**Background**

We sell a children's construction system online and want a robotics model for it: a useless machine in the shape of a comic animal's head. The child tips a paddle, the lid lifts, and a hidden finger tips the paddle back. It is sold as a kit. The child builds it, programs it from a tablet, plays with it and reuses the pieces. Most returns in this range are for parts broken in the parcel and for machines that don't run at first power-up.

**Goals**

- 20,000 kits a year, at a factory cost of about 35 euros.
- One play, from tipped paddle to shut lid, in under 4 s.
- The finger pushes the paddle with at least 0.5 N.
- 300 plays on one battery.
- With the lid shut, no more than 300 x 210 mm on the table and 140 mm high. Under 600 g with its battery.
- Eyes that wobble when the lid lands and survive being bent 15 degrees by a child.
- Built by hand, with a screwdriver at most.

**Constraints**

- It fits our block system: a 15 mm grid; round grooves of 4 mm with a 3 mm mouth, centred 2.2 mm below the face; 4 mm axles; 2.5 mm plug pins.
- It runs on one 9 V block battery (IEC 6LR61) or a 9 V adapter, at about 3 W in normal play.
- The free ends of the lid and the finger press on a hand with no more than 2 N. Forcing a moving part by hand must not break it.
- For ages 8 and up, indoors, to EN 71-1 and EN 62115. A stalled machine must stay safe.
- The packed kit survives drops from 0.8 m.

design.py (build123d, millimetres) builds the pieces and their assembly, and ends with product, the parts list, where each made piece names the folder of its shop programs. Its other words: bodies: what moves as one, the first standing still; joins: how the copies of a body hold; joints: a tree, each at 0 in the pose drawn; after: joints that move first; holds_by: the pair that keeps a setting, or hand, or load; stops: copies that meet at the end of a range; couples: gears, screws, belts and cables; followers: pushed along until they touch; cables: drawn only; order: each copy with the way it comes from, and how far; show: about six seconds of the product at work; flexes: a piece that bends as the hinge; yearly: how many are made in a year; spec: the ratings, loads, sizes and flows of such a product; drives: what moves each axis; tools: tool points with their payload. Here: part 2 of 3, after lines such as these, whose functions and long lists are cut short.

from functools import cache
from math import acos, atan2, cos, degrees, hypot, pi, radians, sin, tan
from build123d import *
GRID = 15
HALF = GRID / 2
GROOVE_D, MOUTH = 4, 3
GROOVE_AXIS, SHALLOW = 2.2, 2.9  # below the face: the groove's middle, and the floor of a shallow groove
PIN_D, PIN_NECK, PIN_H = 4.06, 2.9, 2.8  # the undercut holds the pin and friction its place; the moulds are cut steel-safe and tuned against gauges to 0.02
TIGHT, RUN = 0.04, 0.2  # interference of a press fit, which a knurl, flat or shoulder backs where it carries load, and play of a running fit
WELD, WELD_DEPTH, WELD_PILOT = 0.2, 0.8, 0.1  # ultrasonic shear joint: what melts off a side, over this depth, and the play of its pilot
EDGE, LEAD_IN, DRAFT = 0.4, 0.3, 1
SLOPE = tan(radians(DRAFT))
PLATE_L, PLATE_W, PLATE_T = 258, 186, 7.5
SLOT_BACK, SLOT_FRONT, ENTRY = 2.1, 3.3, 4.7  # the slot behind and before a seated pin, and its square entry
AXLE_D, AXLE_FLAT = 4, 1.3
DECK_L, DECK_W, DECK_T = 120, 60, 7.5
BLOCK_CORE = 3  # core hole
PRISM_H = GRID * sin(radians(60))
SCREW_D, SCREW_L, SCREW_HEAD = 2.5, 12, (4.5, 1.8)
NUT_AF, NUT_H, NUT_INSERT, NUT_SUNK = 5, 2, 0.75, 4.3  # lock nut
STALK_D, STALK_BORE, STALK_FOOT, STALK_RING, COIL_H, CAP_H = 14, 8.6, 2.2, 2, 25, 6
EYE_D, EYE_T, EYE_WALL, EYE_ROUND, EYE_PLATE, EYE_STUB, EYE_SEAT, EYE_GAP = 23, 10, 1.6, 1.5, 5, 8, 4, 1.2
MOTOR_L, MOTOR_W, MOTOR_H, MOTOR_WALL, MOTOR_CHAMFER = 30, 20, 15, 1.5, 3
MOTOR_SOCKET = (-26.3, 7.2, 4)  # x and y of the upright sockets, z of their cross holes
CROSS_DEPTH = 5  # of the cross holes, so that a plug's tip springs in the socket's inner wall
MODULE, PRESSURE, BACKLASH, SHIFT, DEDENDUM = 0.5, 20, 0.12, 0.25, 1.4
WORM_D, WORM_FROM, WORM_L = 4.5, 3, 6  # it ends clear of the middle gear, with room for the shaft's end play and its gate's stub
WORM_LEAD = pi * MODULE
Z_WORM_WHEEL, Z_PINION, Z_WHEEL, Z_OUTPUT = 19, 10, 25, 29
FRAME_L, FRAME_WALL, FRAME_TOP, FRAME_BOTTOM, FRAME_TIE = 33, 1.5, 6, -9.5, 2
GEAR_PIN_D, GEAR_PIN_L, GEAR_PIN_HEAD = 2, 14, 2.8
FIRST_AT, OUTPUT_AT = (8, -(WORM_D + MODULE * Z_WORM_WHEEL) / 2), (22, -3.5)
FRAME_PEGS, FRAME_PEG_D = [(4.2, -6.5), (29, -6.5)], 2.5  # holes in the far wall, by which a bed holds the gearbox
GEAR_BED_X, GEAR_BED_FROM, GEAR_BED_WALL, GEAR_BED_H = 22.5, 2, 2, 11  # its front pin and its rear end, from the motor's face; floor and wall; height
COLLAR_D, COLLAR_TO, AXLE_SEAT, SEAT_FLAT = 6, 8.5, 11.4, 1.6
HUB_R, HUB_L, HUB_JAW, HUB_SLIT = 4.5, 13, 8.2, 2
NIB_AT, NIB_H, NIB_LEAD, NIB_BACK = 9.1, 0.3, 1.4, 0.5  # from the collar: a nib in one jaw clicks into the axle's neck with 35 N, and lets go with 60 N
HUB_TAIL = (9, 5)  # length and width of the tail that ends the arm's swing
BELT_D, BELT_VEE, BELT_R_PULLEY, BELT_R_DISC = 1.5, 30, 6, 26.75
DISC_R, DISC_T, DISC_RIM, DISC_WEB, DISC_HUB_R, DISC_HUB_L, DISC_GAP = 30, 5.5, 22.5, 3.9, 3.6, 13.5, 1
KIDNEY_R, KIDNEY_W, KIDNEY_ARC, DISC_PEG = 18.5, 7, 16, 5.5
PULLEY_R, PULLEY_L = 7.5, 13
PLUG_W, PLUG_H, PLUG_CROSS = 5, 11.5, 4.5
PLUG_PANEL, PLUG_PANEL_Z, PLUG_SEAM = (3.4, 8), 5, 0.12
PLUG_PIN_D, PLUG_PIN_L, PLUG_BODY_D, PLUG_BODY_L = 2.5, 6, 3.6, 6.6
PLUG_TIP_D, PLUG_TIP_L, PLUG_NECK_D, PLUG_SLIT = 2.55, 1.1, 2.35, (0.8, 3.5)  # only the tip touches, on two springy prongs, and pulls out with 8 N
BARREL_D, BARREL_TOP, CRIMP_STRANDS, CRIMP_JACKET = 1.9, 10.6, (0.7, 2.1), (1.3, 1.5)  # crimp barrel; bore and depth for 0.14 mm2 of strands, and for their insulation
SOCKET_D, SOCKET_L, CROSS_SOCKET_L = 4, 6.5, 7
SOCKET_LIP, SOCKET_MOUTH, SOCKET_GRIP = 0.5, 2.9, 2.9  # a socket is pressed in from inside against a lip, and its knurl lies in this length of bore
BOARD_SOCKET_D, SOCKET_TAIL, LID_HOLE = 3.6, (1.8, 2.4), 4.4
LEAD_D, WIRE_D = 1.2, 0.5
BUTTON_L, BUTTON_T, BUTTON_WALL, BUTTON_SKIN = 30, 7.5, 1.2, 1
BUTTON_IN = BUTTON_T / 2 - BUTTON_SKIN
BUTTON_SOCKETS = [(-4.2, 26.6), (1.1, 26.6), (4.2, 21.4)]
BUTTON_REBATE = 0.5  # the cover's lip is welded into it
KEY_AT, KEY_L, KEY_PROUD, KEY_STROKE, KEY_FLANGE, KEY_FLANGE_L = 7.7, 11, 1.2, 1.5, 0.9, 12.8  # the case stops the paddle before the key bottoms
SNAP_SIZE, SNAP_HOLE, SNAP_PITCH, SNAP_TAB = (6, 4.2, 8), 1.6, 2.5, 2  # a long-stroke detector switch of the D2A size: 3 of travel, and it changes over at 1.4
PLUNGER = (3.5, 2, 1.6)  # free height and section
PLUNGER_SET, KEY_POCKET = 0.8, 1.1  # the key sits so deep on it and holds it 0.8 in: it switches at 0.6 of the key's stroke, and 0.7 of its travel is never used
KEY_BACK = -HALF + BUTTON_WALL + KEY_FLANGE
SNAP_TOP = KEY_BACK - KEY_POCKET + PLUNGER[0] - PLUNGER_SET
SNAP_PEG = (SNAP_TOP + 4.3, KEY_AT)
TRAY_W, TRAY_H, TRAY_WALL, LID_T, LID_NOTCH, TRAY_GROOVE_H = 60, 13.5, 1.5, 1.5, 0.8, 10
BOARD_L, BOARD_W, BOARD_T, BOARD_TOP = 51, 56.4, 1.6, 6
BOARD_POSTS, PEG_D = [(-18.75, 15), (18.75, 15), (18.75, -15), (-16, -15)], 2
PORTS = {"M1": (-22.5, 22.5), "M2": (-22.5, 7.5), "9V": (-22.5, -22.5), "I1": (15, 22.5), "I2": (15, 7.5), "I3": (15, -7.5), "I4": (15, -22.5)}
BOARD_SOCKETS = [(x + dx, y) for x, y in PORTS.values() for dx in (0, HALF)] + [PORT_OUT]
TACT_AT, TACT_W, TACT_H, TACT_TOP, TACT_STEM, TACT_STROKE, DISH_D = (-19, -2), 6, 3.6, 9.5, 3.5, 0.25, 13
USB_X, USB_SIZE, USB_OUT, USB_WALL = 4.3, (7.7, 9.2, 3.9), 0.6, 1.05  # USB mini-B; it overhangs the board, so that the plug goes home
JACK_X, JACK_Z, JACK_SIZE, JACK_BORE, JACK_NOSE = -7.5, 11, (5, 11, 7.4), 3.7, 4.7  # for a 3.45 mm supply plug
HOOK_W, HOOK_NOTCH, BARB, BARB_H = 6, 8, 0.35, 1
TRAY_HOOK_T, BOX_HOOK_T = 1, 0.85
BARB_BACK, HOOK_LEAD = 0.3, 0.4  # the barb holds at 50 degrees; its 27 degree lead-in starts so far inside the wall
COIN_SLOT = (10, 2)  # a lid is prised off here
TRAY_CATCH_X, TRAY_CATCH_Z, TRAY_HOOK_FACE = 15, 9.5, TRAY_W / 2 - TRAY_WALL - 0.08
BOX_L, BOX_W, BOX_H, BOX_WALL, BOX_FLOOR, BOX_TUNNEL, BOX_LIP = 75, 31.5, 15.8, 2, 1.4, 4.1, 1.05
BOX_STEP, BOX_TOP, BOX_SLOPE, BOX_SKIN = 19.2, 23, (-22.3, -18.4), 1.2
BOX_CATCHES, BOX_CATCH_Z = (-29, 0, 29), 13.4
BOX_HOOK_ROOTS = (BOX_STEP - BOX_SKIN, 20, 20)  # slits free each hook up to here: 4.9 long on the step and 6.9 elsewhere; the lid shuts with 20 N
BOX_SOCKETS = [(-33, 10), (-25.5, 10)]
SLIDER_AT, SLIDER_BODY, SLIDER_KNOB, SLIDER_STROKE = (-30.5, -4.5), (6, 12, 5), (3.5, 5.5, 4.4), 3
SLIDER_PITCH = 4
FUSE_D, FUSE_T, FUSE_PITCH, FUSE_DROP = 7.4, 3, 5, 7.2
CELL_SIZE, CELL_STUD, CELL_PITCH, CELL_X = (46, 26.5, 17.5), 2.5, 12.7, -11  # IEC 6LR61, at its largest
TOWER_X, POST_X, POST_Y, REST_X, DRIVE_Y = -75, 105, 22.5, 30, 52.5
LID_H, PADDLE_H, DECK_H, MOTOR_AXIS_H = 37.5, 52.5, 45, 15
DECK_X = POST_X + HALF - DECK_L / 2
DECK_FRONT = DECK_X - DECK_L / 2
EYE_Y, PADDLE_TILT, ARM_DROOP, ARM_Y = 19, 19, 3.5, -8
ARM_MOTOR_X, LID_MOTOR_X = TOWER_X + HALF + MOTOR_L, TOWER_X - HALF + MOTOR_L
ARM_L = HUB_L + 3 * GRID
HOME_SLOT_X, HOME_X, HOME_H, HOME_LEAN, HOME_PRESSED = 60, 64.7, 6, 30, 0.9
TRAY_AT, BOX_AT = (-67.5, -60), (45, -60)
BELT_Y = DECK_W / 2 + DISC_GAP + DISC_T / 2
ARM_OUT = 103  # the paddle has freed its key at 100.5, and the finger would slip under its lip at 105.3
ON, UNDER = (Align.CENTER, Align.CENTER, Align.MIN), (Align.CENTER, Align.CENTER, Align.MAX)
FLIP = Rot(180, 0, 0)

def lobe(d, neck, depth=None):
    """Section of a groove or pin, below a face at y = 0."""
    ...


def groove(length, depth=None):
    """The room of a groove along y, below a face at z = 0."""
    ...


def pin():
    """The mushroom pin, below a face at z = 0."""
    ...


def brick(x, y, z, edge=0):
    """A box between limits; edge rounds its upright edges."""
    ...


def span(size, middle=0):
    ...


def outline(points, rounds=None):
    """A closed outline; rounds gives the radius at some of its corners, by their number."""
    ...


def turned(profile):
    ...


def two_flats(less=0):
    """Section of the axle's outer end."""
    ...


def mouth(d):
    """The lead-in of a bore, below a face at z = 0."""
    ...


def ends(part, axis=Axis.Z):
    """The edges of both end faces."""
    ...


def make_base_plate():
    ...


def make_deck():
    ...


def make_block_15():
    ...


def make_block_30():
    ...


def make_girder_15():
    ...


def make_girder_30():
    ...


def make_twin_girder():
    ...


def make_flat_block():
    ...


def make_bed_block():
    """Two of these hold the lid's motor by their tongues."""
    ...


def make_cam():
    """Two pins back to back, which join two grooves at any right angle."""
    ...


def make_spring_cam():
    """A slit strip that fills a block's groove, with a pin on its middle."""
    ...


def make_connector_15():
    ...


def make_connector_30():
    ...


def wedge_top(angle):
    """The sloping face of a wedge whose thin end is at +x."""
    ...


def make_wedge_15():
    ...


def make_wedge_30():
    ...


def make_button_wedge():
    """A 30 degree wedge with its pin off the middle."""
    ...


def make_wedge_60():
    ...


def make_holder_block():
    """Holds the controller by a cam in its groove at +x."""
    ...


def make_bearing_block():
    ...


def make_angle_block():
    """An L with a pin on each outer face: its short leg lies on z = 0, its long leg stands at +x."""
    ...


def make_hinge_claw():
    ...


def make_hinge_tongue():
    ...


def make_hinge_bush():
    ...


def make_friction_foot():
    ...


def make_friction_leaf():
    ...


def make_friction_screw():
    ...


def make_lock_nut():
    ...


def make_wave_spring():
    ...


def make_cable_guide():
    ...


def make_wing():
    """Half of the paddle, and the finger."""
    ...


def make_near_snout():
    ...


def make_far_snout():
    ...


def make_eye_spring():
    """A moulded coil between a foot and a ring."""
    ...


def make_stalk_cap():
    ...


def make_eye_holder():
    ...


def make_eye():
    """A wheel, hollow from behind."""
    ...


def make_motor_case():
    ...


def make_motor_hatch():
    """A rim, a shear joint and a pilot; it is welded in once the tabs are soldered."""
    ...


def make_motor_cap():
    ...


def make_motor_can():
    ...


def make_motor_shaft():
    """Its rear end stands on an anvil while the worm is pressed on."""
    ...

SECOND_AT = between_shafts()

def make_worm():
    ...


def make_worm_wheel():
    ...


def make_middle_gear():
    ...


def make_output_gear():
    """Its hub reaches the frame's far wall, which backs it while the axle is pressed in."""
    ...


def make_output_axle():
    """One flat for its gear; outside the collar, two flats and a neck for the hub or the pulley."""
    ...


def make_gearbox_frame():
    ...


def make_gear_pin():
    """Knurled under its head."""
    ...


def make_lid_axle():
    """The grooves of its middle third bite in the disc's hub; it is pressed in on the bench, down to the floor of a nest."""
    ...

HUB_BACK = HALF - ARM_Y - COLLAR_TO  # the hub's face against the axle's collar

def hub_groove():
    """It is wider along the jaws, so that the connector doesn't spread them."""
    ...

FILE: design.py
def make_arm_hub():
    jaw, nib = SEAT_FLAT - TIGHT, HUB_BACK - NIB_AT
    with BuildPart() as p:
        with BuildSketch(Plane.XZ.offset(HALF)):
            Circle(HUB_R)
            Rectangle(HUB_L, 2 * HUB_R, align=(Align.MIN, Align.CENTER))
        extrude(amount=-HALF - HUB_BACK)
        add(brick((-HUB_TAIL[0], 0), (HUB_BACK - HUB_TAIL[1], HUB_BACK), (-HUB_R, -jaw)))
        with BuildSketch(Plane.XZ.offset(-HUB_BACK)):  # the axle's seat between two springy jaws
            add(two_flats(2 * TIGHT))
            Rectangle(HUB_R, HUB_SLIT, align=(Align.MAX, Align.CENTER))
            with Locations((HUB_JAW / 2, 0)):
                SlotOverall(HUB_JAW, HUB_SLIT)
        extrude(amount=HALF + HUB_BACK - SHALLOW, mode=Mode.SUBTRACT)
        add(brick((-HUB_R, 0), (SHALLOW - HALF, nib), span(2 * jaw)), mode=Mode.SUBTRACT)
        with BuildSketch(Plane.YZ):  # the nib
            Polygon((nib - NIB_BACK, jaw), (nib, jaw - NIB_H), (nib + NIB_LEAD, jaw), align=None)
        extrude(amount=HUB_SLIT / 2, both=True)
        add([hub_groove(), Pos(0, HUB_BACK, 0) * Rot(-90, 0, 0) * mouth(AXLE_D - TIGHT)], mode=Mode.SUBTRACT)
        with Locations(Location((HUB_L, 0, 0), (0, -90, 0))):
            add(pin())
    return p.part


GEAR_BED_REAR, GEAR_BED_FRONT, GEAR_BED_SEAT = GEAR_BED_FROM - GEAR_BED_X, FRAME_L - GEAR_BED_X, MOTOR_AXIS_H + FRAME_BOTTOM
STOP_REACH = COLLAR_TO + HUB_TAIL[1]


def tail_stop(z):
    """A point of the face on which the hub's tail lands."""
    lean = radians(ARM_OUT - ARM_DROOP - 90)
    return OUTPUT_AT[0] - GEAR_BED_X + (HUB_R + (MOTOR_AXIS_H + OUTPUT_AT[1] - z) * sin(lean)) / cos(lean), z


def gear_bed_pocket():
    with BuildPart() as p:
        with BuildSketch():
            with Locations(((tail_stop(0)[0] + GEAR_BED_FRONT) / 2, (HALF - STOP_REACH) / 2)):
                SlotOverall(HALF + STOP_REACH - 2 * GEAR_BED_WALL, BLOCK_CORE / 2, rotation=90)
        extrude(amount=GEAR_BED_SEAT - GEAR_BED_WALL, taper=DRAFT)
    return p.part


def make_gearbox_bed():
    """Holds the arm's gearbox by two pegs, on a bar that also stops the hub's tail."""
    back = HALF + GEAR_BED_WALL
    section = [(-HALF, 0), (back, 0), (back, GEAR_BED_H), (HALF, GEAR_BED_H), (HALF, GEAR_BED_WALL), (-HALF, GEAR_BED_WALL - GRID * SLOPE)]
    bar = [tail_stop(0), (GEAR_BED_FRONT, 0), (GEAR_BED_FRONT, GEAR_BED_SEAT), tail_stop(GEAR_BED_SEAT)]
    with BuildPart() as p:
        extrude(Plane.YZ.offset(GEAR_BED_REAR) * outline(section), amount=GEAR_BED_FRONT - GEAR_BED_REAR, dir=(1, 0, 0))
        extrude(Plane.XZ.offset(STOP_REACH) * outline(bar), amount=STOP_REACH + HALF, dir=(0, 1, 0))
        with Locations(*[Pos(x - GEAR_BED_X, HALF, MOTOR_AXIS_H + z) * Rot(90, 0, 0) for x, z in FRAME_PEGS]):
            Cylinder((FRAME_PEG_D + 2 * TIGHT) / 2, FRAME_WALL, align=ON)
        chamfer(p.edges().filter_by(GeomType.CIRCLE).group_by(Axis.Y)[0], RUN)
        add(gear_bed_pocket(), mode=Mode.SUBTRACT)
        with BuildSketch(Plane.XZ.offset(-HALF)):  # room for the axle's end
            with Locations((OUTPUT_AT[0] - GEAR_BED_X, MOTOR_AXIS_H + OUTPUT_AT[1])):
                Circle(AXLE_D / 2 + EDGE)
        extrude(amount=-GEAR_BED_WALL, mode=Mode.SUBTRACT)
        with Locations((0, 0, 0), (-GRID, 0, 0)):
            add(pin())
    return p.part


# ================================================================ belt drive
def belt_groove(belt_r, rim_r, z):
    """A V in which the belt wedges, clear of the floor."""
    floor, flank = belt_r - BELT_D / 2 - EDGE, radians(BELT_VEE / 2)
    low, high = (BELT_D / 2 / cos(flank) + (r - belt_r) * tan(flank) for r in (floor, rim_r))
    with BuildPart() as p:
        with BuildSketch(Plane.XZ):
            Polygon((floor, z - low), (rim_r, z - high), (rim_r, z + high), (floor, z + low), align=None)
        revolve(axis=Axis.Z)
    return p.part


def make_pulley():
    with BuildPart() as p:
        Cylinder(DISC_HUB_R, PULLEY_L, align=ON)
        with Locations((0, 0, PULLEY_L)):
            Cylinder(PULLEY_R, DISC_T, align=UNDER)
        add(belt_groove(BELT_R_PULLEY, PULLEY_R, PULLEY_L - DISC_T / 2), mode=Mode.SUBTRACT)
        extrude(two_flats(2 * TIGHT), amount=PULLEY_L, mode=Mode.SUBTRACT)
        add([FLIP * mouth(AXLE_D - TIGHT)], mode=Mode.SUBTRACT)
    return p.part


def make_disc():
    """Its face toward the lid is z = 0; a peg there slides into a groove of the deck."""
    with BuildPart() as p:
        Cylinder(DISC_R, DISC_T, align=UNDER)
        add(belt_groove(BELT_R_DISC, DISC_R, -DISC_T / 2), mode=Mode.SUBTRACT)
        with Locations((0, 0, -DISC_WEB)):
            Cylinder(DISC_RIM, DISC_T, align=UNDER, mode=Mode.SUBTRACT)
        with BuildSketch():
            with PolarLocations(0, 6):
                SlotArc(Edge.make_circle(KIDNEY_R, start_angle=-KIDNEY_ARC / 2, end_angle=KIDNEY_ARC / 2), KIDNEY_W)
            with PolarLocations(DISC_R, 6, start_angle=30):
                Rectangle(2 * (DISC_R - BELT_R_DISC), MOUTH)
        extrude(amount=-DISC_T, mode=Mode.SUBTRACT)
        with BuildSketch():
            with PolarLocations(KIDNEY_R, 6, start_angle=30):
                Rectangle(2 * (BELT_R_DISC - KIDNEY_R), MOUTH)
        extrude(amount=-1, mode=Mode.SUBTRACT)
        with Locations((0, 0, DISC_GAP - RUN)):
            Cone(DISC_HUB_R, DISC_HUB_R + DISC_HUB_L * SLOPE, DISC_HUB_L + DISC_GAP - RUN, align=UNDER)
        with BuildSketch(Plane.XY.offset(-1)):
            with Locations((-GRID, DECK_H - LID_H)):
                add(lobe(PIN_D, PIN_NECK, PIN_H), rotation=180)
        extrude(amount=1 + DISC_GAP + DISC_PEG)
        Cylinder((AXLE_D - TIGHT) / 2, 2 * DISC_HUB_L, mode=Mode.SUBTRACT)
        add([FLIP * Pos(0, 0, DISC_HUB_L) * mouth(AXLE_D - TIGHT)], mode=Mode.SUBTRACT)
    return p.part


PULLEY_AT = (LID_MOTOR_X + OUTPUT_AT[0], MOTOR_AXIS_H - OUTPUT_AT[1])
BELT_SPAN = hypot(POST_X - PULLEY_AT[0], LID_H - PULLEY_AT[1])


def make_belt():
    """Round the pulley at the origin and the disc on +x."""
    leave = degrees(acos((BELT_R_PULLEY - BELT_R_DISC) / BELT_SPAN))
    with BuildPart() as p:
        with BuildLine() as run:
            big = CenterArc((BELT_SPAN, 0), BELT_R_DISC, -leave, 2 * leave)
            small = CenterArc((0, 0), BELT_R_PULLEY, leave, 360 - 2 * leave)
            Line(big @ 1, small @ 0)
            Line(small @ 1, big @ 0)
        with BuildSketch(Plane(big @ 0, z_dir=big % 0)):
            Circle(BELT_D / 2)
        sweep(path=run.wire())
    return p.part


# ================================================================ plugs and sockets, 2.5 mm
def make_plug_sleeve():
    with BuildPart() as p:
        add(brick(span(PLUG_W), span(PLUG_W), (0, PLUG_H), EDGE))
        chamfer(p.edges().group_by(Axis.Z)[-1], RUN)
        Cylinder((PLUG_BODY_D - TIGHT) / 2, PLUG_BODY_L, align=ON, mode=Mode.SUBTRACT)
        Cylinder(BARREL_D / 2 + RUN, BARREL_TOP + RUN, align=ON, mode=Mode.SUBTRACT)
        Hole((LEAD_D + RUN) / 2)
        with Locations(Location((0, 0, PLUG_CROSS), (90, 0, 0))):
            Cylinder(PLUG_PIN_D / 2 + 0.05, PLUG_W, mode=Mode.SUBTRACT)
        for side in (1, -1):
            add(brick(span(0.7, side * 1.4), (-PLUG_W / 2, EDGE - PLUG_W / 2), span(1, PLUG_CROSS + 2.5)), mode=Mode.SUBTRACT)
        with BuildSketch(Plane.YZ.offset(-PLUG_W / 2)):  # the seam round the panel in its side
            with Locations((0, PLUG_PANEL_Z)):
                Rectangle(*PLUG_PANEL)
                Rectangle(PLUG_PANEL[0] - 2 * LEAD_IN, PLUG_PANEL[1] - 2 * LEAD_IN, mode=Mode.SUBTRACT)
        extrude(amount=PLUG_SEAM, mode=Mode.SUBTRACT)
    return p.part


def plug_pin_profile():
    r, body, barrel, jacket, strands = PLUG_TIP_D / 2, PLUG_BODY_D / 2, BARREL_D / 2, CRIMP_JACKET[0] / 2, CRIMP_STRANDS[0] / 2
    step = BARREL_TOP - CRIMP_JACKET[1]
    floor = step - CRIMP_STRANDS[1]
    return [(0, -PLUG_PIN_L), (r - EDGE, -PLUG_PIN_L), (r, EDGE - PLUG_PIN_L), (r, 0), (body, 1), (body, PLUG_BODY_L - RUN), (body - RUN, PLUG_BODY_L),
            (barrel, PLUG_BODY_L), (barrel, BARREL_TOP), (jacket, BARREL_TOP), (jacket, step), (strands, step - RUN), (strands, floor), (0, floor)]


def make_plug_pin():
    """Its barrel is crimped on the strands and on the insulation; the knurl for the sleeve lies below the cross hole, which takes a second plug."""
    with BuildPart() as p:
        add(turned(plug_pin_profile()))
        with BuildSketch():
            Circle(PLUG_W / 2)
            Circle(PLUG_NECK_D / 2, mode=Mode.SUBTRACT)
        extrude(amount=PLUG_TIP_L - PLUG_PIN_L, mode=Mode.SUBTRACT)
        with Locations(Location((0, 0, PLUG_CROSS), (90, 0, 0))):
            Cylinder(PLUG_PIN_D / 2, PLUG_W, mode=Mode.SUBTRACT)
        add(brick(span(PLUG_W), span(PLUG_SLIT[0]), (-PLUG_PIN_L, PLUG_SLIT[1] - PLUG_PIN_L)), mode=Mode.SUBTRACT)
    return p.part


def socket_profile(length):
    """Its mouth is at the top; both ends have a lead-in outside."""
    r, bore, lead = SOCKET_D / 2, PLUG_PIN_D / 2, RUN
    return [(bore, 0), (r - lead, 0), (r, lead), (r, length - lead), (r - lead, length), (bore + lead, length), (bore, length - lead)]


def socket_seat(depth):
    """The bore for a socket and the hole in its lip, below an outer face at z = 0."""
    r, hole = (SOCKET_D - TIGHT) / 2, SOCKET_MOUTH / 2
    return turned([(0, 0), (hole, 0), (hole, -SOCKET_LIP), (r, -SOCKET_LIP), (r, RUN - depth), (r + RUN, -depth), (0, -depth)])


def make_socket():
    """Knurled behind its mouth; the wire is soldered to its foot before it is pressed in."""
    return turned(socket_profile(SOCKET_L))


def make_cross_socket():
    with BuildPart() as p:
        add(turned(socket_profile(CROSS_SOCKET_L)))
        with Locations(Location((0, 0, CROSS_SOCKET_L / 2), (90, 0, 0))):
            Cylinder(PLUG_PIN_D / 2, PLUG_W, mode=Mode.SUBTRACT)
    return p.part


def board_socket_profile():
    r, bore, tail, top = BOARD_SOCKET_D / 2, PLUG_PIN_D / 2, SOCKET_TAIL[0] / 2, TRAY_H + LID_T - BOARD_TOP
    floor = top - PLUG_PIN_L - RUN
    return [(0, -SOCKET_TAIL[1]), (tail - RUN, -SOCKET_TAIL[1]), (tail, RUN - SOCKET_TAIL[1]), (tail, 0), (r, 0), (r, top), (bore + RUN, top), (bore, top - RUN), (bore, floor), (0, floor)]


def make_board_socket():
    return turned(board_socket_profile())


# ================================================================ push button: it stands on its pin, key at -x, cover at +y
BUTTON_BACK = Plane.XZ.offset(BUTTON_T / 2)


def button_rim(more):
    """The inside of the walls, so much larger all round, as deep as the weld."""
    with BuildPart() as p:
        with BuildSketch(Plane.XZ.offset(-BUTTON_IN)):
            with Locations((0, BUTTON_L / 2)):
                Rectangle(GRID - 2 * (BUTTON_WALL - more), BUTTON_L - 2 * (BUTTON_WALL - more))
        extrude(amount=WELD_DEPTH)
    return p.part


def key_notch():
    return brick((-HALF, 0), span(2 * BUTTON_IN), span(KEY_L + RUN, KEY_AT))


def make_button_case():
    with BuildPart() as p:
        with BuildSketch(BUTTON_BACK):
            RectangleRounded(GRID, BUTTON_L, EDGE, align=(Align.CENTER, Align.MIN))
        extrude(amount=BUTTON_SKIN - BUTTON_T)
        add(brick(span(GRID - 2 * BUTTON_WALL), span(2 * BUTTON_IN), (BUTTON_WALL, BUTTON_L - BUTTON_WALL)), mode=Mode.SUBTRACT)
        add([key_notch(), button_rim(BUTTON_REBATE)], mode=Mode.SUBTRACT)
        with BuildSketch(BUTTON_BACK):  # two ribs flank the switch and stop the key
            with Locations(*[(KEY_BACK + KEY_STROKE, z) for z in span(SNAP_SIZE[2] + RUN / 2 + BUTTON_SKIN, KEY_AT)]):
                Rectangle(SNAP_SIZE[0], BUTTON_SKIN, align=(Align.MIN, Align.CENTER))
        extrude(amount=-BUTTON_T / 2)
        with Locations(BUTTON_BACK.location * Pos(*SNAP_PEG)):  # the switch's boss and peg
            Cylinder(SNAP_HOLE, (BUTTON_T - SNAP_SIZE[1]) / 2, align=UNDER)
            Cylinder((SNAP_HOLE - RUN / 2) / 2, BUTTON_T / 2 + BUTTON_IN + EDGE, align=UNDER)
        chamfer(p.edges().group_by(Axis.Y)[-1], RUN)
        with Locations(*[BUTTON_BACK.location * Pos(x, z) for x, z in BUTTON_SOCKETS]):
            Cylinder(SOCKET_D / 2 + 0.8, SOCKET_LIP + SOCKET_GRIP, align=UNDER)
            add(socket_seat(SOCKET_LIP + SOCKET_GRIP), mode=Mode.SUBTRACT)
        add(pin())
    return p.part


def make_button_cover():
    inside = Plane.XZ.offset(-BUTTON_IN)
    with BuildPart() as p:
        add(button_rim(BUTTON_REBATE + WELD))  # a lip, for the shear joint
        add([button_rim(0), key_notch()], mode=Mode.SUBTRACT)
        with BuildSketch(inside):
            RectangleRounded(GRID, BUTTON_L, EDGE, align=(Align.CENTER, Align.MIN))
            with Locations(*BUTTON_SOCKETS):
                Circle(SOCKET_MOUTH / 2, mode=Mode.SUBTRACT)
        extrude(amount=-BUTTON_SKIN)
        with Locations(*[inside.location * Pos(x, z) for x, z in BUTTON_SOCKETS]):  # seats for the sockets' feet
            Cylinder((SOCKET_D + RUN / 2) / 2, BUTTON_SKIN - SOCKET_LIP, align=UNDER, mode=Mode.SUBTRACT)
        with Locations(inside.location * Pos(*SNAP_PEG)):  # this boss holds the switch down, and its hole finds the peg
            Cylinder(SNAP_HOLE, BUTTON_IN - SNAP_SIZE[1] / 2, align=ON)
            Cylinder(SNAP_HOLE / 2, GRID, mode=Mode.SUBTRACT)
        with Locations(Location((0, BUTTON_T / 2, BUTTON_L / 2), (90, 0, 0))):
            add(pin())
    return p.part


def make_button_key():
    wall, thick = BUTTON_WALL - HALF, span(2 * BUTTON_IN - RUN)
    with BuildPart() as p:
        add(brick((-HALF - KEY_PROUD, wall), thick, span(KEY_L, KEY_AT)))
        chamfer(p.edges().group_by(Axis.X)[0], LEAD_IN)
        add(brick((wall, KEY_BACK), thick, span(KEY_FLANGE_L, KEY_AT)))
        add(brick((KEY_BACK - KEY_POCKET, KEY_BACK), span(PLUNGER[1] - TIGHT), span(PLUNGER[2] - TIGHT, KEY_AT)), mode=Mode.SUBTRACT)
    return p.part


def make_snap_switch():
    bottom = SNAP_TOP + SNAP_SIZE[0]
    with BuildPart() as p:
        add(brick((SNAP_TOP, bottom), span(SNAP_SIZE[1]), span(SNAP_SIZE[2], KEY_AT)))
        add([brick((bottom, bottom + SNAP_TAB), span(0.9, y), span(0.4, KEY_AT + k * SNAP_PITCH)) for k, y in ((-1, 1.6), (0, 0), (1, -1.6))])
        add(brick((SNAP_TOP, SNAP_TOP + PLUNGER[0] - RUN), span(PLUNGER[1] + 0.1), span(PLUNGER[2] + 0.1, KEY_AT)), mode=Mode.SUBTRACT)
        with BuildSketch(Plane.XZ):
            with Locations(SNAP_PEG):
                Circle(SNAP_HOLE / 2)
        extrude(amount=HALF, both=True, mode=Mode.SUBTRACT)
    return p.part


def make_snap_plunger():
    with BuildPart() as p:
        add(brick((KEY_BACK - KEY_POCKET, SNAP_TOP + PLUNGER_SET + RUN), span(PLUNGER[1]), span(PLUNGER[2], KEY_AT)))
    return p.part


# ================================================================ controller
def hook(face, thick, catch, top):
    """A snap hook that hangs from top with its back to the wall at y = face; its barb ends at catch, and slopes both ways so that it lets go."""
    tip = catch - BARB_H - 2 * HOOK_LEAD
    with BuildPart() as p:
        section = [(face - thick, tip), (face - HOOK_LEAD, tip), (face + BARB, catch - BARB_BACK), (face, catch), (face, top), (face - thick - 0.1, top)]
        extrude(Plane.YZ * outline(section), amount=HOOK_W / 2, both=True)
        extrude(Plane.XZ * outline([(RUN - HOOK_W / 2, tip), (HOOK_W / 2 - RUN, tip), (HOOK_W / 2, top), (-HOOK_W / 2, top)]), amount=TRAY_W, both=True, mode=Mode.INTERSECT)
    return p.part


def catch_windows(xs, catch, inner, outer):
    return [Rot(0, 0, turn) * brick(span(HOOK_W + EDGE, x), (inner, outer), (catch - BARB_H, catch + 0.05)) for turn in (0, 180) for x in xs]


def tray_groove_places():
    return [Rot(0, 0, turn) * Pos(TRAY_W / 2, y, 0) for turn in (0, 180) for y in (-GRID - HALF, -HALF, HALF, GRID + HALF)]


def tray_grooves():
    return [place * Pos(0, 0, TRAY_GROOVE_H / 2) * Rot(0, 90, 0) * Rot(0, 0, 90) * groove(TRAY_GROOVE_H, SHALLOW) for place in tray_groove_places()]


def tray_room():
    with BuildPart() as p:
        with BuildSketch(Plane.XY.offset(TRAY_H)):
            RectangleRounded(TRAY_W - 2 * TRAY_WALL, TRAY_W - 2 * TRAY_WALL, 0.8)
        extrude(amount=TRAY_WALL - TRAY_H, taper=0.75 * DRAFT)
        with BuildSketch(Plane.XY.offset(TRAY_H)):  # the wall is thinner before the USB socket
            with Locations((USB_X, USB_WALL - TRAY_W / 2)):
                Rectangle(USB_SIZE[0] + 1, TRAY_WALL, align=(Align.CENTER, Align.MIN))
        extrude(amount=BOARD_TOP - EDGE - TRAY_H, taper=0.75 * DRAFT)
    return p.part


def tray_openings():
    near = Plane.XZ.offset(TRAY_W / 2)
    with BuildPart() as p:
        with BuildSketch(near):
            with Locations((USB_X, BOARD_TOP + USB_SIZE[2] / 2)):
                RectangleRounded(USB_SIZE[0] + RUN, USB_SIZE[2] + RUN, EDGE)
            with Locations((JACK_X, TRAY_H)):
                SlotCenterToCenter(2 * (TRAY_H - JACK_Z), JACK_NOSE + RUN, rotation=90)
        extrude(amount=-TRAY_WALL - EDGE)
    coin = brick(span(COIN_SLOT[0]), (TRAY_W / 2 - TRAY_WALL - EDGE, TRAY_W / 2), (TRAY_H - COIN_SLOT[1], TRAY_H))
    return [p.part, coin, *catch_windows(span(2 * TRAY_CATCH_X), TRAY_CATCH_Z, TRAY_W / 2 - TRAY_WALL - EDGE, TRAY_W / 2)]


def make_controller_tray():
    with BuildPart() as boss:
        with BuildSketch():
            with Locations((-2.4, 0)):
                Rectangle(3.6, GROOVE_D + 2.6)
        extrude(amount=TRAY_GROOVE_H + 1.2, taper=0.75 * DRAFT)
    with BuildPart() as p:
        add(brick(span(TRAY_W), span(TRAY_W), (0, TRAY_H), EDGE))
        add(tray_room(), mode=Mode.SUBTRACT)
        with Locations(*tray_groove_places()):
            add(boss.part)
        add(tray_grooves(), mode=Mode.SUBTRACT)
        with Locations(*BOARD_POSTS):
            Cylinder(PEG_D / 2, BOARD_TOP - 0.1, align=ON)
        with Locations(*BOARD_POSTS, (TACT_AT[0] + HALF, 0), (USB_X - HALF, -GRID)):
            Cone(1.8, 1.7, BOARD_TOP - BOARD_T, align=ON)
        add(tray_openings(), mode=Mode.SUBTRACT)
    return p.part


def make_controller_lid():
    top = TRAY_H + LID_T
    with BuildPart() as p:
        add(brick(span(TRAY_W), span(TRAY_W), (TRAY_H, top), EDGE))
        chamfer(p.edges().group_by(Axis.Z)[-1], LEAD_IN)
        with Locations(*[Rot(0, 0, turn) * Pos(x, 0, 0) for turn in (0, 180) for x in span(2 * TRAY_CATCH_X)]):
            add(hook(TRAY_HOOK_FACE, TRAY_HOOK_T, TRAY_CATCH_Z, TRAY_H))
            add(brick(span(HOOK_NOTCH), (TRAY_W / 2 - LID_NOTCH, TRAY_W / 2), (TRAY_H, top)), mode=Mode.SUBTRACT)
        with Locations(*[(x, y, TRAY_H) for x, y in BOARD_POSTS]):  # these hold the board down
            Cone(1.3, 1.45, TRAY_H - BOARD_TOP, align=UNDER)
        with Locations((*TACT_AT, TRAY_H)):
            Cone(DISH_D / 2, DISH_D / 2 + 1, 1, align=UNDER)
        with Locations((*TACT_AT, top)):
            Cone(DISH_D / 2 - 1.2, DISH_D / 2, 1.2, align=UNDER, mode=Mode.SUBTRACT)
            Hole(TACT_STEM / 2 + RUN)
        with Locations(*[(x, y, top) for x, y in BOARD_SOCKETS]):
            Hole(LID_HOLE / 2, 2 * LID_T)
        with Locations(*[Pos(x, y, TRAY_H) * FLIP for x, y in BOARD_SOCKETS]):
            add(mouth(LID_HOLE), mode=Mode.SUBTRACT)
    return p.part


def make_board():
    with BuildPart() as p:
        with BuildSketch():
            Rectangle(BOARD_L, BOARD_W)
            with Locations(*BOARD_POSTS):
                Circle((PEG_D + RUN) / 2, mode=Mode.SUBTRACT)
            with Locations(*BOARD_SOCKETS):
                Circle((SOCKET_TAIL[0] + RUN) / 2, mode=Mode.SUBTRACT)
        extrude(amount=BOARD_T)
    return p.part


def make_tact_switch():
    with BuildPart() as p:
        Box(TACT_W, TACT_W, TACT_H, align=ON)
        with Locations((0, 0, TACT_H)):
            Hole(TACT_STEM / 2 + 0.05, 2 + TACT_STROKE)
    return p.part


def make_tact_stem():
    with BuildPart() as p:
        with Locations((0, 0, TACT_H - 2)):
            Cylinder(TACT_STEM / 2, TACT_TOP - TACT_H + 2, align=ON)
        fillet(p.edges().sort_by(Axis.Z)[-1], LEAD_IN)
    return p.part


def make_usb_socket():
    """USB mini-B; its mouth is at y = 0."""
    w, deep, h = USB_SIZE
    shell = lambda t: [(t - w / 2, h - t), (t - w / 2, h / 2), (t + 0.5 - w / 2, t), (w / 2 - 0.5 - t, t), (w / 2 - t, h / 2), (w / 2 - t, h - t)]
    with BuildPart() as p:
        extrude(Plane.XZ * outline(shell(0)), amount=deep, dir=(0, 1, 0))
        extrude(Plane.XZ * outline(shell(EDGE)), amount=6, dir=(0, 1, 0), mode=Mode.SUBTRACT)
        add(brick(span(5), (0.8, deep), span(1.2, 2.4)))
    return p.part


def make_supply_jack():
    w, deep, h = JACK_SIZE
    nose = Plane.XZ.shift_origin((0, 0, JACK_Z - BOARD_TOP)).offset(TRAY_WALL)
    with BuildPart() as p:
        add(brick(span(w), (0, deep), (0, h)))
        with BuildSketch(nose):
            Circle(JACK_NOSE / 2)
        extrude(amount=-TRAY_WALL)
        with BuildSketch(nose):
            Circle(JACK_BORE / 2)
            Circle(0.65, mode=Mode.SUBTRACT)
        extrude(amount=2 - deep, mode=Mode.SUBTRACT)
    return p.part


# ================================================================ battery box
BOX_PINS = [(side * 2 * GRID, -HALF, 0) for side in (1, -1)]
BOX_GROOVES = (-GRID, 0, GRID)
BOX_HOOK_FACE = BOX_W / 2 - BOX_LIP - 0.08
SLIDER_UNDER = BOX_STEP - BOX_SKIN - SLIDER_BODY[2]
BOX_SOCKET_Z = BOX_STEP - SOCKET_LIP - SOCKET_L


def box_room():
    """The inside of the tray, with a recess and a lead-in for each hook of the lid."""
    with BuildPart() as p:
        with BuildSketch(Plane.XY.offset(BOX_H)):
            RectangleRounded(BOX_L - 2 * BOX_WALL, BOX_W - 2 * BOX_WALL, 0.6)
        extrude(amount=BOX_FLOOR - BOX_H, taper=0.75 * DRAFT)
        with BuildSketch(Plane.XY.offset(BOX_H)):
            with Locations(*[(x, 0) for x in BOX_CATCHES]):
                Rectangle(HOOK_W + 1, BOX_W - 2 * BOX_LIP)
        extrude(amount=BOX_CATCH_Z - BARB_H - 2 * HOOK_LEAD - EDGE - BOX_H, taper=DRAFT)
        rim = BOX_W / 2 - BOX_LIP + EDGE
        with BuildSketch(*[Plane.YZ.offset(x) for x in BOX_CATCHES]):
            Polygon((-rim, BOX_H), (2 * EDGE - rim, BOX_H - 3 * EDGE), (rim - 2 * EDGE, BOX_H - 3 * EDGE), (rim, BOX_H), align=None)
        extrude(amount=(HOOK_W + EDGE) / 2, both=True)
    return p.part


def box_coin_slot():
    return brick((BOX_L / 2 - BOX_WALL - EDGE, BOX_L / 2), span(COIN_SLOT[0]), (BOX_H - COIN_SLOT[1], BOX_H))


def make_battery_tray():
    with BuildPart() as p:
        add(brick(span(BOX_L), span(BOX_W), (0, BOX_H), EDGE))
        add([box_room(), box_coin_slot()], mode=Mode.SUBTRACT)
        with BuildSketch(Plane.XY.offset(BOX_FLOOR)):  # two ribs back the switch
            with Locations(*[(BOX_WALL / 2 - BOX_L / 2, y) for y in span(SLIDER_PITCH, SLIDER_AT[1])]):
                Rectangle(4.4, BOX_FLOOR, align=(Align.MIN, Align.CENTER))
        extrude(amount=SLIDER_UNDER - BOX_FLOOR, taper=0.75 * DRAFT)
        with BuildSketch(Plane.XY.offset(BOX_FLOOR)):  # two more back the sockets against their plugs
            with Locations(*[(x + side * 0.8, y - 1) for (x, y), side in zip(BOX_SOCKETS, (-1, 1))]):
                Rectangle(BOX_FLOOR, BOX_W / 2 - BOX_SOCKETS[0][1], align=(Align.CENTER, Align.MIN))
        extrude(amount=BOX_SOCKET_Z - 0.05 - BOX_FLOOR, taper=0.75 * DRAFT)
        add([brick(span(GROOVE_D + 2.2, x), span(BOX_W - 2), (0, BOX_TUNNEL)) for x in BOX_GROOVES])
        add(brick(span(BOX_FLOOR, 2 * GRID), span(BOX_W - 2), (0, BOX_TUNNEL)))  # ribs under and before the battery
        with BuildSketch(Plane.XY.offset(BOX_TUNNEL)):
            with Locations((CELL_X - CELL_STUD - 2 - BOX_FLOOR / 2, 0)):
                Rectangle(BOX_FLOOR, BOX_W - 2)
        extrude(amount=3, taper=DRAFT)
        with Locations(*[Pos(x, 0, 0) * FLIP for x in BOX_GROOVES]):
            add(groove(BOX_W, SHALLOW), mode=Mode.SUBTRACT)
        add(catch_windows(BOX_CATCHES, BOX_CATCH_Z, BOX_W / 2 - BOX_WALL, BOX_W / 2), mode=Mode.SUBTRACT)
        for x, _, _ in BOX_PINS:
            skin = (-BOX_W / 2, LEAD_IN - BOX_W / 2)
            add([brick(span(GROOVE_D, x), skin, (2.4, 3)), brick(span(0.6, x), skin, (0, 2.4))], mode=Mode.SUBTRACT)
        with Locations(*BOX_PINS):
            add(pin())
    return p.part


def box_lid_section(wall, skin):
    x = BOX_L / 2 - wall
    return outline([(-x, BOX_H), (x, BOX_H), (x - 0.15, BOX_TOP - skin), (BOX_SLOPE[1] + skin / 2, BOX_TOP - skin), (BOX_SLOPE[0] + skin / 2, BOX_STEP - skin), (0.1 - x, BOX_STEP - skin)])


def make_battery_lid():
    under = BOX_STEP - BOX_SKIN
    with BuildPart() as hollow:
        with BuildSketch(Plane.XY.offset(BOX_H)):
            Rectangle(BOX_L - 2 * BOX_WALL, BOX_W - 2 * (BOX_WALL + RUN))
        extrude(amount=BOX_TOP - BOX_H, taper=DRAFT)
        extrude(Plane.XZ * box_lid_section(0, BOX_SKIN), amount=BOX_W / 2, both=True, mode=Mode.INTERSECT)
    with BuildPart() as p:
        extrude(Plane.XZ * box_lid_section(0, 0), amount=BOX_W / 2, both=True)
        chamfer([e for e in p.edges() if e.center().Z > BOX_H + 0.1], LEAD_IN)
        add(hollow.part, mode=Mode.SUBTRACT)
        for x, root in zip(BOX_CATCHES, BOX_HOOK_ROOTS):  # each hook is the back of a notch in the wall
            with Locations(*[Location((x, 0, 0), (0, 0, turn)) for turn in (0, 180)]):
                add(brick(span(HOOK_NOTCH), (BOX_HOOK_FACE, BOX_W / 2), (BOX_H, BOX_TOP)), mode=Mode.SUBTRACT)
                add(brick(span(HOOK_NOTCH), (BOX_W / 2 - BOX_WALL - 2 * RUN, BOX_W / 2), (BOX_H, root)), mode=Mode.SUBTRACT)
                add(hook(BOX_HOOK_FACE, BOX_HOOK_T, BOX_CATCH_Z, root))
        with Locations(*[(x, y, BOX_STEP) for x, y in BOX_SOCKETS]):
            Cylinder(SOCKET_D / 2 + 0.8, SOCKET_LIP + SOCKET_GRIP, align=UNDER)
            add(socket_seat(SOCKET_LIP + SOCKET_GRIP), mode=Mode.SUBTRACT)
        with BuildSketch(Plane.XY.offset(under)):  # the switch's seat
            with Locations(SLIDER_AT):
                Rectangle(SLIDER_BODY[0] + 2, SLIDER_BODY[1] + 2)
                Rectangle(SLIDER_BODY[0] - TIGHT, SLIDER_BODY[1] - TIGHT, mode=Mode.SUBTRACT)
        extrude(amount=BOX_H - under)
        add(brick(span(SLIDER_KNOB[0] + 2 * RUN, SLIDER_AT[0]), span(SLIDER_KNOB[1] + SLIDER_STROKE, SLIDER_AT[1]), (under, BOX_STEP)), mode=Mode.SUBTRACT)
    return p.part


def make_slide_switch():
    w, length, h = SLIDER_BODY
    with BuildPart() as p:
        Box(w, length, h, align=UNDER)
        add(brick(span(SLIDER_KNOB[0] + 0.1), span(SLIDER_KNOB[1] + SLIDER_STROKE), (-2, 0)), mode=Mode.SUBTRACT)
        add([brick(span(1), span(0.4, y), (-h - SNAP_TAB, -h)) for y in (-SLIDER_PITCH, 0, SLIDER_PITCH)])
    return p.part

def make_slide_knob():
    with BuildPart() as p:
        add(brick(span(SLIDER_KNOB[0]), span(SLIDER_KNOB[1]), (-2, SLIDER_KNOB[2])))
        chamfer(p.edges().group_by(Axis.Z)[-1], LEAD_IN)
    return p.part


def make_fuse():
    """It hangs from its leads; the first ends at the origin, pinched flat."""
    with BuildPart() as p:
        with Locations(Location((0, FUSE_PITCH / 2, -FUSE_DROP), (0, 90, 0))):
            Cylinder(FUSE_D / 2, FUSE_T)
        fillet(ends(p, Axis.X), 1)
        with Locations((0, 0, 0), (0, FUSE_PITCH, 0)):
            Cylinder(WIRE_D / 2, FUSE_DROP, align=UNDER)
        Box(1, WIRE_D, SNAP_TAB, align=UNDER)
    return p.part


def make_battery():
    """Its studs point to -x from x = 0."""
    with BuildPart() as p:
        with BuildSketch(Plane.YZ):
            RectangleRounded(CELL_SIZE[1], CELL_SIZE[2], 2)
        extrude(amount=CELL_SIZE[0])
        with BuildSketch(Plane.YZ):
            with GridLocations(CELL_PITCH, 0, 2, 1):
                Circle(2.9)
        extrude(amount=-CELL_STUD)
    return p.part


def make_battery_snap():
    with BuildPart() as p:
        with BuildSketch(Plane.YZ.offset(-CELL_STUD)):
            SlotOverall(CELL_SIZE[1] - 1, 13)
        extrude(amount=-2)
        with BuildSketch(Plane.YZ.offset(-CELL_STUD)):
            with GridLocations(CELL_PITCH, 0, 2, 1):
                Circle(4)
                Circle(2.9 - TIGHT / 2, mode=Mode.SUBTRACT)
        extrude(amount=CELL_STUD - RUN)
    return p.part


# ================================================================ places
def at(x, y, h=0, turn=0):
    """On or above the plate, turned about z."""
    return Location((x, y, PLATE_T + h), (0, 0, turn))


def facing(x, y, h, angle=0):
    """For wheels: z points to -y, and x lies at angle above +x."""
    return at(x, y, h) * Rot(90, 0, 0) * Rot(0, 0, angle)


def meshed(centre, count, angle, other, other_count):
    """The angle at which the other gear's teeth lie in this one's gaps."""
    way = degrees(atan2(other[1] - centre[1], other[0] - centre[0]))
    return way + 180 - 180 / other_count + (way - angle) * count / other_count


def drive(x, y, up, angle):
    """The places of a motor and its gears; up is -1 where the gearbox is slid on from above."""
    points = [(x + dx, MOTOR_AXIS_H + up * dz) for dx, dz in (FIRST_AT, SECOND_AT, OUTPUT_AT)]
    second = meshed(points[2], Z_OUTPUT, angle, points[1], Z_PINION)
    first = meshed(points[1], Z_WHEEL, second, points[0], Z_PINION)
    tooth = FIRST_AT[0] + up * radians(up * 90 - first) * MODULE * Z_WORM_WHEEL / 2
    face = at(x, y, MOTOR_AXIS_H)
    frame = face * Rot(90 - up * 90, 0, 0)
    shaft = frame * Rot(0, 90, 0) * Rot(0, 0, -360 * (tooth - WORM_FROM) / WORM_LEAD)
    gears = [facing(px, y, h, a) for (px, h), a in zip(points, (first, second, angle))]
    pins = [facing(px, y + GEAR_PIN_L / 2, h) for px, h in points[:2]]
    return {"motor": frame * FLIP, "frame": frame, "shaft": shaft, "gears": gears, "pins": pins}


DRIVES = ARM_DRIVE, LID_DRIVE = drive(ARM_MOTOR_X, HALF, 1, -ARM_DROOP), drive(LID_MOTOR_X, DRIVE_Y, -1, 0)
BEDS = [(LID_MOTOR_X - back, DRIVE_Y) for back in (GRID + HALF, HALF)]
ARM = at(ARM_MOTOR_X + OUTPUT_AT[0], ARM_Y, MOTOR_AXIS_H + OUTPUT_AT[1]) * Rot(0, ARM_DROOP, 0)
FINGER = ARM * Pos(ARM_L + PRISM_H / 2, 0, HALF / 2) * Rot(0, 30, 0)
PADDLE = at(TOWER_X, 0, PADDLE_H) * Rot(0, -PADDLE_TILT, 0)
PADDLE_HEAD = PADDLE * Pos(HALF + HALF / 2, 0, HALF)
TO_MINUS_X, TO_PLUS_X = Rot(0, -90, 0), Rot(0, 90, 0)
EYE_FEET = [at(POST_X, side * EYE_Y, DECK_H + DECK_T, side * 90) for side in (-1, 1)]
STALKS = [foot * wedge_top(15) * Rot(0, 0, -side * 90) for foot, side in zip(EYE_FEET, (-1, 1))]
EYES = [stalk * Pos(0, 0, COIL_H + CAP_H) * wedge_top(30) for stalk in STALKS]
BUTTONS = PADDLE_BUTTON, HOME_BUTTON = (at(TOWER_X + HALF + BUTTON_T / 2, -GRID, 2 * GRID + HALF) * Rot(-90, 0, 0) * Rot(0, 0, 90),
                                        at(HOME_X, ARM_Y, HOME_H) * Rot(0, HOME_LEAN, 0))
KEYS = [PADDLE_BUTTON, HOME_BUTTON * Pos(HOME_PRESSED, 0, 0)]
TRAY, BOX = at(*TRAY_AT), at(*BOX_AT)
ON_BOARD = TRAY * Pos(0, 0, BOARD_TOP)
HOLDERS = [TRAY * Pos(side * (TRAY_W / 2 + HALF), -HALF, 0) * Rot(0, 0, 90 + side * 90) for side in (-1, 1)]
SLIDER = BOX * Pos(*SLIDER_AT, BOX_STEP - BOX_SKIN)
FUSE_AT = (SLIDER_AT[0], SLIDER_AT[1] + SLIDER_PITCH + (0.4 + WIRE_D) / 2, SLIDER_UNDER - RUN)  # beside the switch's last tab
CELL = BOX * Pos(CELL_X, 0, BOX_TUNNEL + CELL_SIZE[2] / 2)
GUIDE = at(TOWER_X - GRID, -HALF)

# Each pair is the green plug and the red one; a plug's z points out of its socket.
USED_PORTS = ("M1", "M2", "I1", "I3", "9V")
PORT_PLUGS = [[TRAY * Pos(PORTS[port][0] + dx, PORTS[port][1], TRAY_H + LID_T) for dx in (0, HALF)] for port in USED_PORTS]
UNIT_PLUGS = [
    [ARM_DRIVE["motor"] * Pos(MOTOR_SOCKET[0], side * (MOTOR_W / 2 - CROSS_DEPTH + PLUG_PIN_L), MOTOR_SOCKET[2]) * Rot(-side * 90, 0, 0) for side in (1, -1)],
    [LID_DRIVE["motor"] * Pos(MOTOR_SOCKET[0], side * MOTOR_SOCKET[1], MOTOR_H / 2) for side in (1, -1)],
    *[[button * Pos(x, -BUTTON_T / 2, z) * Rot(90, 0, 0) for x, z in BUTTON_SOCKETS[:2]] for button in BUTTONS],
    [BOX * Pos(x, y, BOX_STEP) for x, y in BOX_SOCKETS[::-1]],
]
PLUGS = PORT_PLUGS + UNIT_PLUGS

if __name__ == "__main__":
    block_15, block_30, girder_15, girder_30, flat_block = make_block_15(), make_block_30(), make_girder_15(), make_girder_30(), make_flat_block()
    twin_girder, bed_block, spring_cam, hatch = make_twin_girder(), make_bed_block(), make_spring_cam(), make_motor_hatch()
    cam, connector_30, wing, claw, tongue, bush = make_cam(), make_connector_30(), make_wing(), make_hinge_claw(), make_hinge_tongue(), make_hinge_bush()
    wedge_15, wedge_30, spring, stalk_cap, eye_holder, eye = make_wedge_15(), make_wedge_30(), make_eye_spring(), make_stalk_cap(), make_eye_holder(), make_eye()
    case, cap, can, shaft, worm, frame = make_motor_case(), make_motor_cap(), make_motor_can(), make_motor_shaft(), make_worm(), make_gearbox_frame()
    worm_wheel, middle_gear, output_gear, axle, gear_pin = make_worm_wheel(), make_middle_gear(), make_output_gear(), make_output_axle(), make_gear_pin()
    button_case, button_cover, key, snap, plunger = make_button_case(), make_button_cover(), make_button_key(), make_snap_switch(), make_snap_plunger()
    sleeve, plug_pin, socket, cross_socket, board_socket, holder = make_plug_sleeve(), make_plug_pin(), make_socket(), make_cross_socket(), make_board_socket(), make_holder_block()
    assembly = Compound(children=[
        Location() * make_base_plate(),  # Base plate-1
        at(TOWER_X, -HALF) * block_15,  # Block 15-1
        at(TOWER_X, HALF) * block_15,  # Block 15-2
        at(POST_X, -POST_Y, 0, 90) * block_15,  # Block 15-3
        at(POST_X, POST_Y, 0, 90) * block_15,  # Block 15-4
        at(REST_X, POST_Y, 2 * GRID) * block_15,  # Block 15-5
        ARM * Pos(HUB_L + GRID, 0, 0) * TO_MINUS_X * block_15,  # Block 15-6
        at(TOWER_X, GRID, 2 * GRID + HALF) * Rot(90, 0, 0) * Rot(0, 0, 90) * block_30,  # Block 30-1
        at(LID_MOTOR_X - MOTOR_L - HALF, DRIVE_Y) * block_30,  # Block 30-2
        at(TOWER_X, -HALF, GRID, -90) * twin_girder,  # Twin girder-1
        at(TOWER_X, HALF, GRID, 180) * twin_girder,  # Twin girder-2
        at(POST_X, -POST_Y, GRID) * girder_15,  # Girder 15-1
        at(POST_X, POST_Y, GRID) * girder_15,  # Girder 15-2
        at(REST_X, POST_Y) * girder_15,  # Girder 15-3
        at(REST_X, POST_Y, GRID) * girder_15,  # Girder 15-4
        ARM * Pos(ARM_L, 0, 0) * TO_MINUS_X * girder_30,  # Girder 30-1
        at(POST_X, DRIVE_Y) * girder_30,  # Girder 30-2
        *[at(x, y, 0, 90) * bed_block for x, y in BEDS],  # Bed block
        at(ARM_MOTOR_X + GEAR_BED_X, HALF) * make_gearbox_bed(),  # Gearbox bed-1
        PADDLE * Pos(HALF, -HALF, 0) * TO_PLUS_X * flat_block,  # Flat block-1
        PADDLE * Pos(HALF, HALF, 0) * TO_PLUS_X * flat_block,  # Flat block-2
        FINGER * flat_block,  # Flat block-3
        at(DECK_FRONT - HALF, 0, DECK_H - HALF) * flat_block,  # Flat block-4
        at(DECK_FRONT + HALF, -HALF, DECK_H - HALF) * flat_block,  # Flat block-5
        at(DECK_FRONT + HALF, HALF, DECK_H - HALF) * flat_block,  # Flat block-6
        FINGER * Pos(0, 0, HALF) * cam,  # Cam-1
        *[at(DECK_FRONT - HALF, y, DECK_H) * cam for y in span(HALF)],  # Cam
        *[at(DECK_FRONT + HALF, y, DECK_H) * cam for y in span(GRID + HALF)],  # Cam
        *[place * Pos(HALF, 0, HALF) * TO_MINUS_X * spring_cam for place in HOLDERS],  # Spring cam
        at(TOWER_X, -HALF, 3 * GRID) * FLIP * spring_cam,  # Spring cam-3
        HOLDERS[1] * Pos(0, 0, GRID) * FLIP * spring_cam,  # Spring cam-4
        PADDLE_HEAD * connector_30,  # Connector 30-1
        PADDLE_HEAD * Pos(0, 0, HALF) * FLIP * connector_30,  # Connector 30-2
        ARM * Pos(HUB_L, -HALF, 0) * Rot(-90, 0, 0) * Rot(0, 0, 90) * connector_30,  # Connector 30-3
        at(DECK_FRONT, 0, DECK_H - HALF / 2) * TO_MINUS_X * make_connector_15(),  # Connector 15-1
        *[at(POST_X, y, DECK_H) * FLIP * claw for y in span(2 * POST_Y)],  # Hinge claw
        at(TOWER_X, HALF, 3 * GRID) * claw,  # Hinge claw-3
        *[at(POST_X, y, 2 * GRID) * tongue for y in span(2 * POST_Y)],  # Hinge tongue
        PADDLE * Pos(HALF, HALF, 0) * TO_MINUS_X * tongue,  # Hinge tongue-3
        facing(POST_X, -POST_Y, LID_H, 90) * bush,  # Hinge bush-1
        facing(POST_X, POST_Y, LID_H, -90) * FLIP * bush,  # Hinge bush-2
        facing(TOWER_X, HALF, PADDLE_H) * FLIP * bush,  # Hinge bush-3
        at(TOWER_X, -HALF, 3 * GRID) * make_friction_foot(),  # Friction foot-1
        PADDLE * Pos(HALF, -HALF, 0) * TO_MINUS_X * make_friction_leaf(),  # Friction leaf-1
        facing(TOWER_X, SCREW_HEAD[1] - GRID, PADDLE_H, PADDLE_TILT) * make_friction_screw(),  # Friction screw-1
        facing(TOWER_X, -NUT_SUNK, PADDLE_H, PADDLE_TILT + 90) * FLIP * make_lock_nut(),  # Lock nut-1
        facing(TOWER_X, -HALF, PADDLE_H) * make_wave_spring(),  # Wave spring-1
        *[PADDLE_HEAD * Pos(0, y, 0) * wing for y in span(GRID)],  # Wing
        FINGER * Pos(0, 0, HALF) * wing,  # Wing-3
        ARM * make_arm_hub(),  # Arm hub-1
        FINGER * Rot(0, 180, 0) * make_wedge_60(),  # Wedge 60-1
        at(DECK_X, 0, DECK_H) * make_deck(),  # Deck-1
        at(DECK_FRONT, 0, DECK_H) * make_near_snout(),  # Near snout-1
        at(DECK_FRONT, 0, DECK_H) * make_far_snout(),  # Far snout-1
        *[place * wedge_15 for place in EYE_FEET],  # Wedge 15
        *[place * spring for place in STALKS],  # Eye spring
        *[place * Pos(0, 0, COIL_H) * stalk_cap for place in STALKS],  # Stalk cap
        *[place * Pos(0, 0, COIL_H + CAP_H) * wedge_30 for place in STALKS],  # Wedge 30
        *[place * eye_holder for place in EYES],  # Eye holder
        *[place * Pos(-HALF - EYE_GAP, 0, EYE_PLATE / 2) * TO_MINUS_X * eye for place in EYES],  # Eye
        facing(POST_X, DECK_W / 2 + DISC_GAP, LID_H) * make_disc(),  # Disc-1
        facing(POST_X, DRIVE_Y + HALF, LID_H) * make_lid_axle(),  # Lid axle-1
        at(POST_X, DRIVE_Y, 2 * GRID) * make_bearing_block(),  # Bearing block-1
        LID_DRIVE["gears"][2] * Pos(0, 0, COLLAR_TO) * make_pulley(),  # Pulley-1
        facing(PULLEY_AT[0], BELT_Y, PULLEY_AT[1], degrees(atan2(LID_H - PULLEY_AT[1], POST_X - PULLEY_AT[0]))) * make_belt(),  # Belt-1
        *[d["motor"] * case for d in DRIVES],  # Motor case
        *[d["motor"] * cap for d in DRIVES],  # Motor cap
        *[d["motor"] * hatch for d in DRIVES],  # Motor hatch
        *[d["motor"] * can for d in DRIVES],  # Motor
        *[d["shaft"] * shaft for d in DRIVES],  # Motor shaft
        *[d["motor"] * Pos(MOTOR_SOCKET[0], y, MOTOR_H / 2 - CROSS_SOCKET_L) * cross_socket for d in DRIVES for y in span(2 * MOTOR_SOCKET[1])],  # Cross socket
        *[d["shaft"] * Pos(0, 0, WORM_FROM) * worm for d in DRIVES],  # Worm
        *[d["frame"] * frame for d in DRIVES],  # Gearbox frame
        *[d["gears"][0] * worm_wheel for d in DRIVES],  # Worm wheel
        *[d["gears"][1] * middle_gear for d in DRIVES],  # Middle gear
        *[d["gears"][2] * output_gear for d in DRIVES],  # Output gear
        *[d["gears"][2] * axle for d in DRIVES],  # Output axle
        *[place * gear_pin for d in DRIVES for place in d["pins"]],  # Gear pin
        ARM_DRIVE["frame"] * Pos(FRAME_L, 0, 0) * TO_PLUS_X * Rot(0, 0, 180) * make_angle_block(),  # Angle block-1
        at(HOME_SLOT_X, -HALF) * make_button_wedge(),  # Button wedge-1
        *[place * button_case for place in BUTTONS],  # Button case
        *[place * button_cover for place in BUTTONS],  # Button cover
        *[place * snap for place in BUTTONS],  # Snap switch
        *[place * plunger for place in KEYS],  # Snap plunger
        *[place * key for place in KEYS],  # Button key
        *[place * Pos(x, SOCKET_LIP + SOCKET_L - BUTTON_T / 2, z) * Rot(90, 0, 0) * socket for place in BUTTONS for x, z in BUTTON_SOCKETS],  # Socket
        *[BOX * Pos(x, y, BOX_SOCKET_Z) * socket for x, y in BOX_SOCKETS],  # Socket
        *[place * holder for place in HOLDERS],  # Holder block
        TRAY * make_controller_tray(),  # Controller tray-1
        TRAY * make_controller_lid(),  # Controller lid-1
        ON_BOARD * Pos(0, 0, -BOARD_T) * make_board(),  # Board-1
        *[ON_BOARD * Pos(x, y, 0) * board_socket for x, y in BOARD_SOCKETS],  # Board socket
        ON_BOARD * Pos(*TACT_AT, 0) * make_tact_switch(),  # Tact switch-1
        ON_BOARD * Pos(*TACT_AT, 0) * make_tact_stem(),  # Tact stem-1
        ON_BOARD * Pos(USB_X, -BOARD_W / 2 - USB_OUT, 0) * make_usb_socket(),  # USB socket-1
        ON_BOARD * Pos(JACK_X, -BOARD_W / 2, 0) * make_supply_jack(),  # Supply jack-1
        BOX * make_battery_tray(),  # Battery tray-1
        BOX * make_battery_lid(),  # Battery lid-1
        SLIDER * make_slide_switch(),  # Slide switch-1
        SLIDER * Pos(0, SLIDER_STROKE / 2, 0) * make_slide_knob(),  # Slide knob-1
        BOX * Pos(*FUSE_AT) * make_fuse(),  # Fuse-1
        CELL * make_battery(),  # Battery-1
        CELL * make_battery_snap(),  # Battery snap-1
        GUIDE * make_cable_guide(),  # Cable guide-1
        *[green * sleeve for green, _ in PLUGS],  # Green sleeve
        *[red * sleeve for _, red in PLUGS],  # Red sleeve
        *[place * plug_pin for pair in PLUGS for place in pair],  # Plug pin
    ])


# ================================================================ the product
def spot(place, x=0, y=0, z=0):
    return [round(v, 3) for v in (place * Pos(x, y, z)).position]


def way(place, x=0, y=0, z=0):
    return [round(v, 4) for v in (place * Pos(x, y, z)).position - place.position]


def copies(name, *numbers):
    return [f"{name}-{n}" for n in numbers]


def made(finish, material, *names):
    return {n: {"folder": n.lower().replace(" ", "_"), "material": material, "finish": finish} for n in names}


def unit(name, **parts):
    return {n.replace("_", " "): {"bought": name, "finish": finish, "grams": grams} for n, (finish, grams) in parts.items()}


def put(name, *moves, **more):
    """A step; moves lead from the piece's place outward."""
    return {"put": [name] if isinstance(name, str) else name, **({"path": [list(m) for m in moves]} if moves else {}), **more}


def by_entry(y, lift=4 * GRID):
    """Down through a slot's entry, then toward the middle of the plate."""
    return (0, (SLOT_FRONT + ENTRY / 2) * (1 if y > 0 else -1), 0), (0, 0, lift)


def into_plate(name, y):
    return put(name, *by_entry(y))


def group(name, steps, *moves):
    return [{"group": name, "steps": steps}, put("@" + name, *moves)]
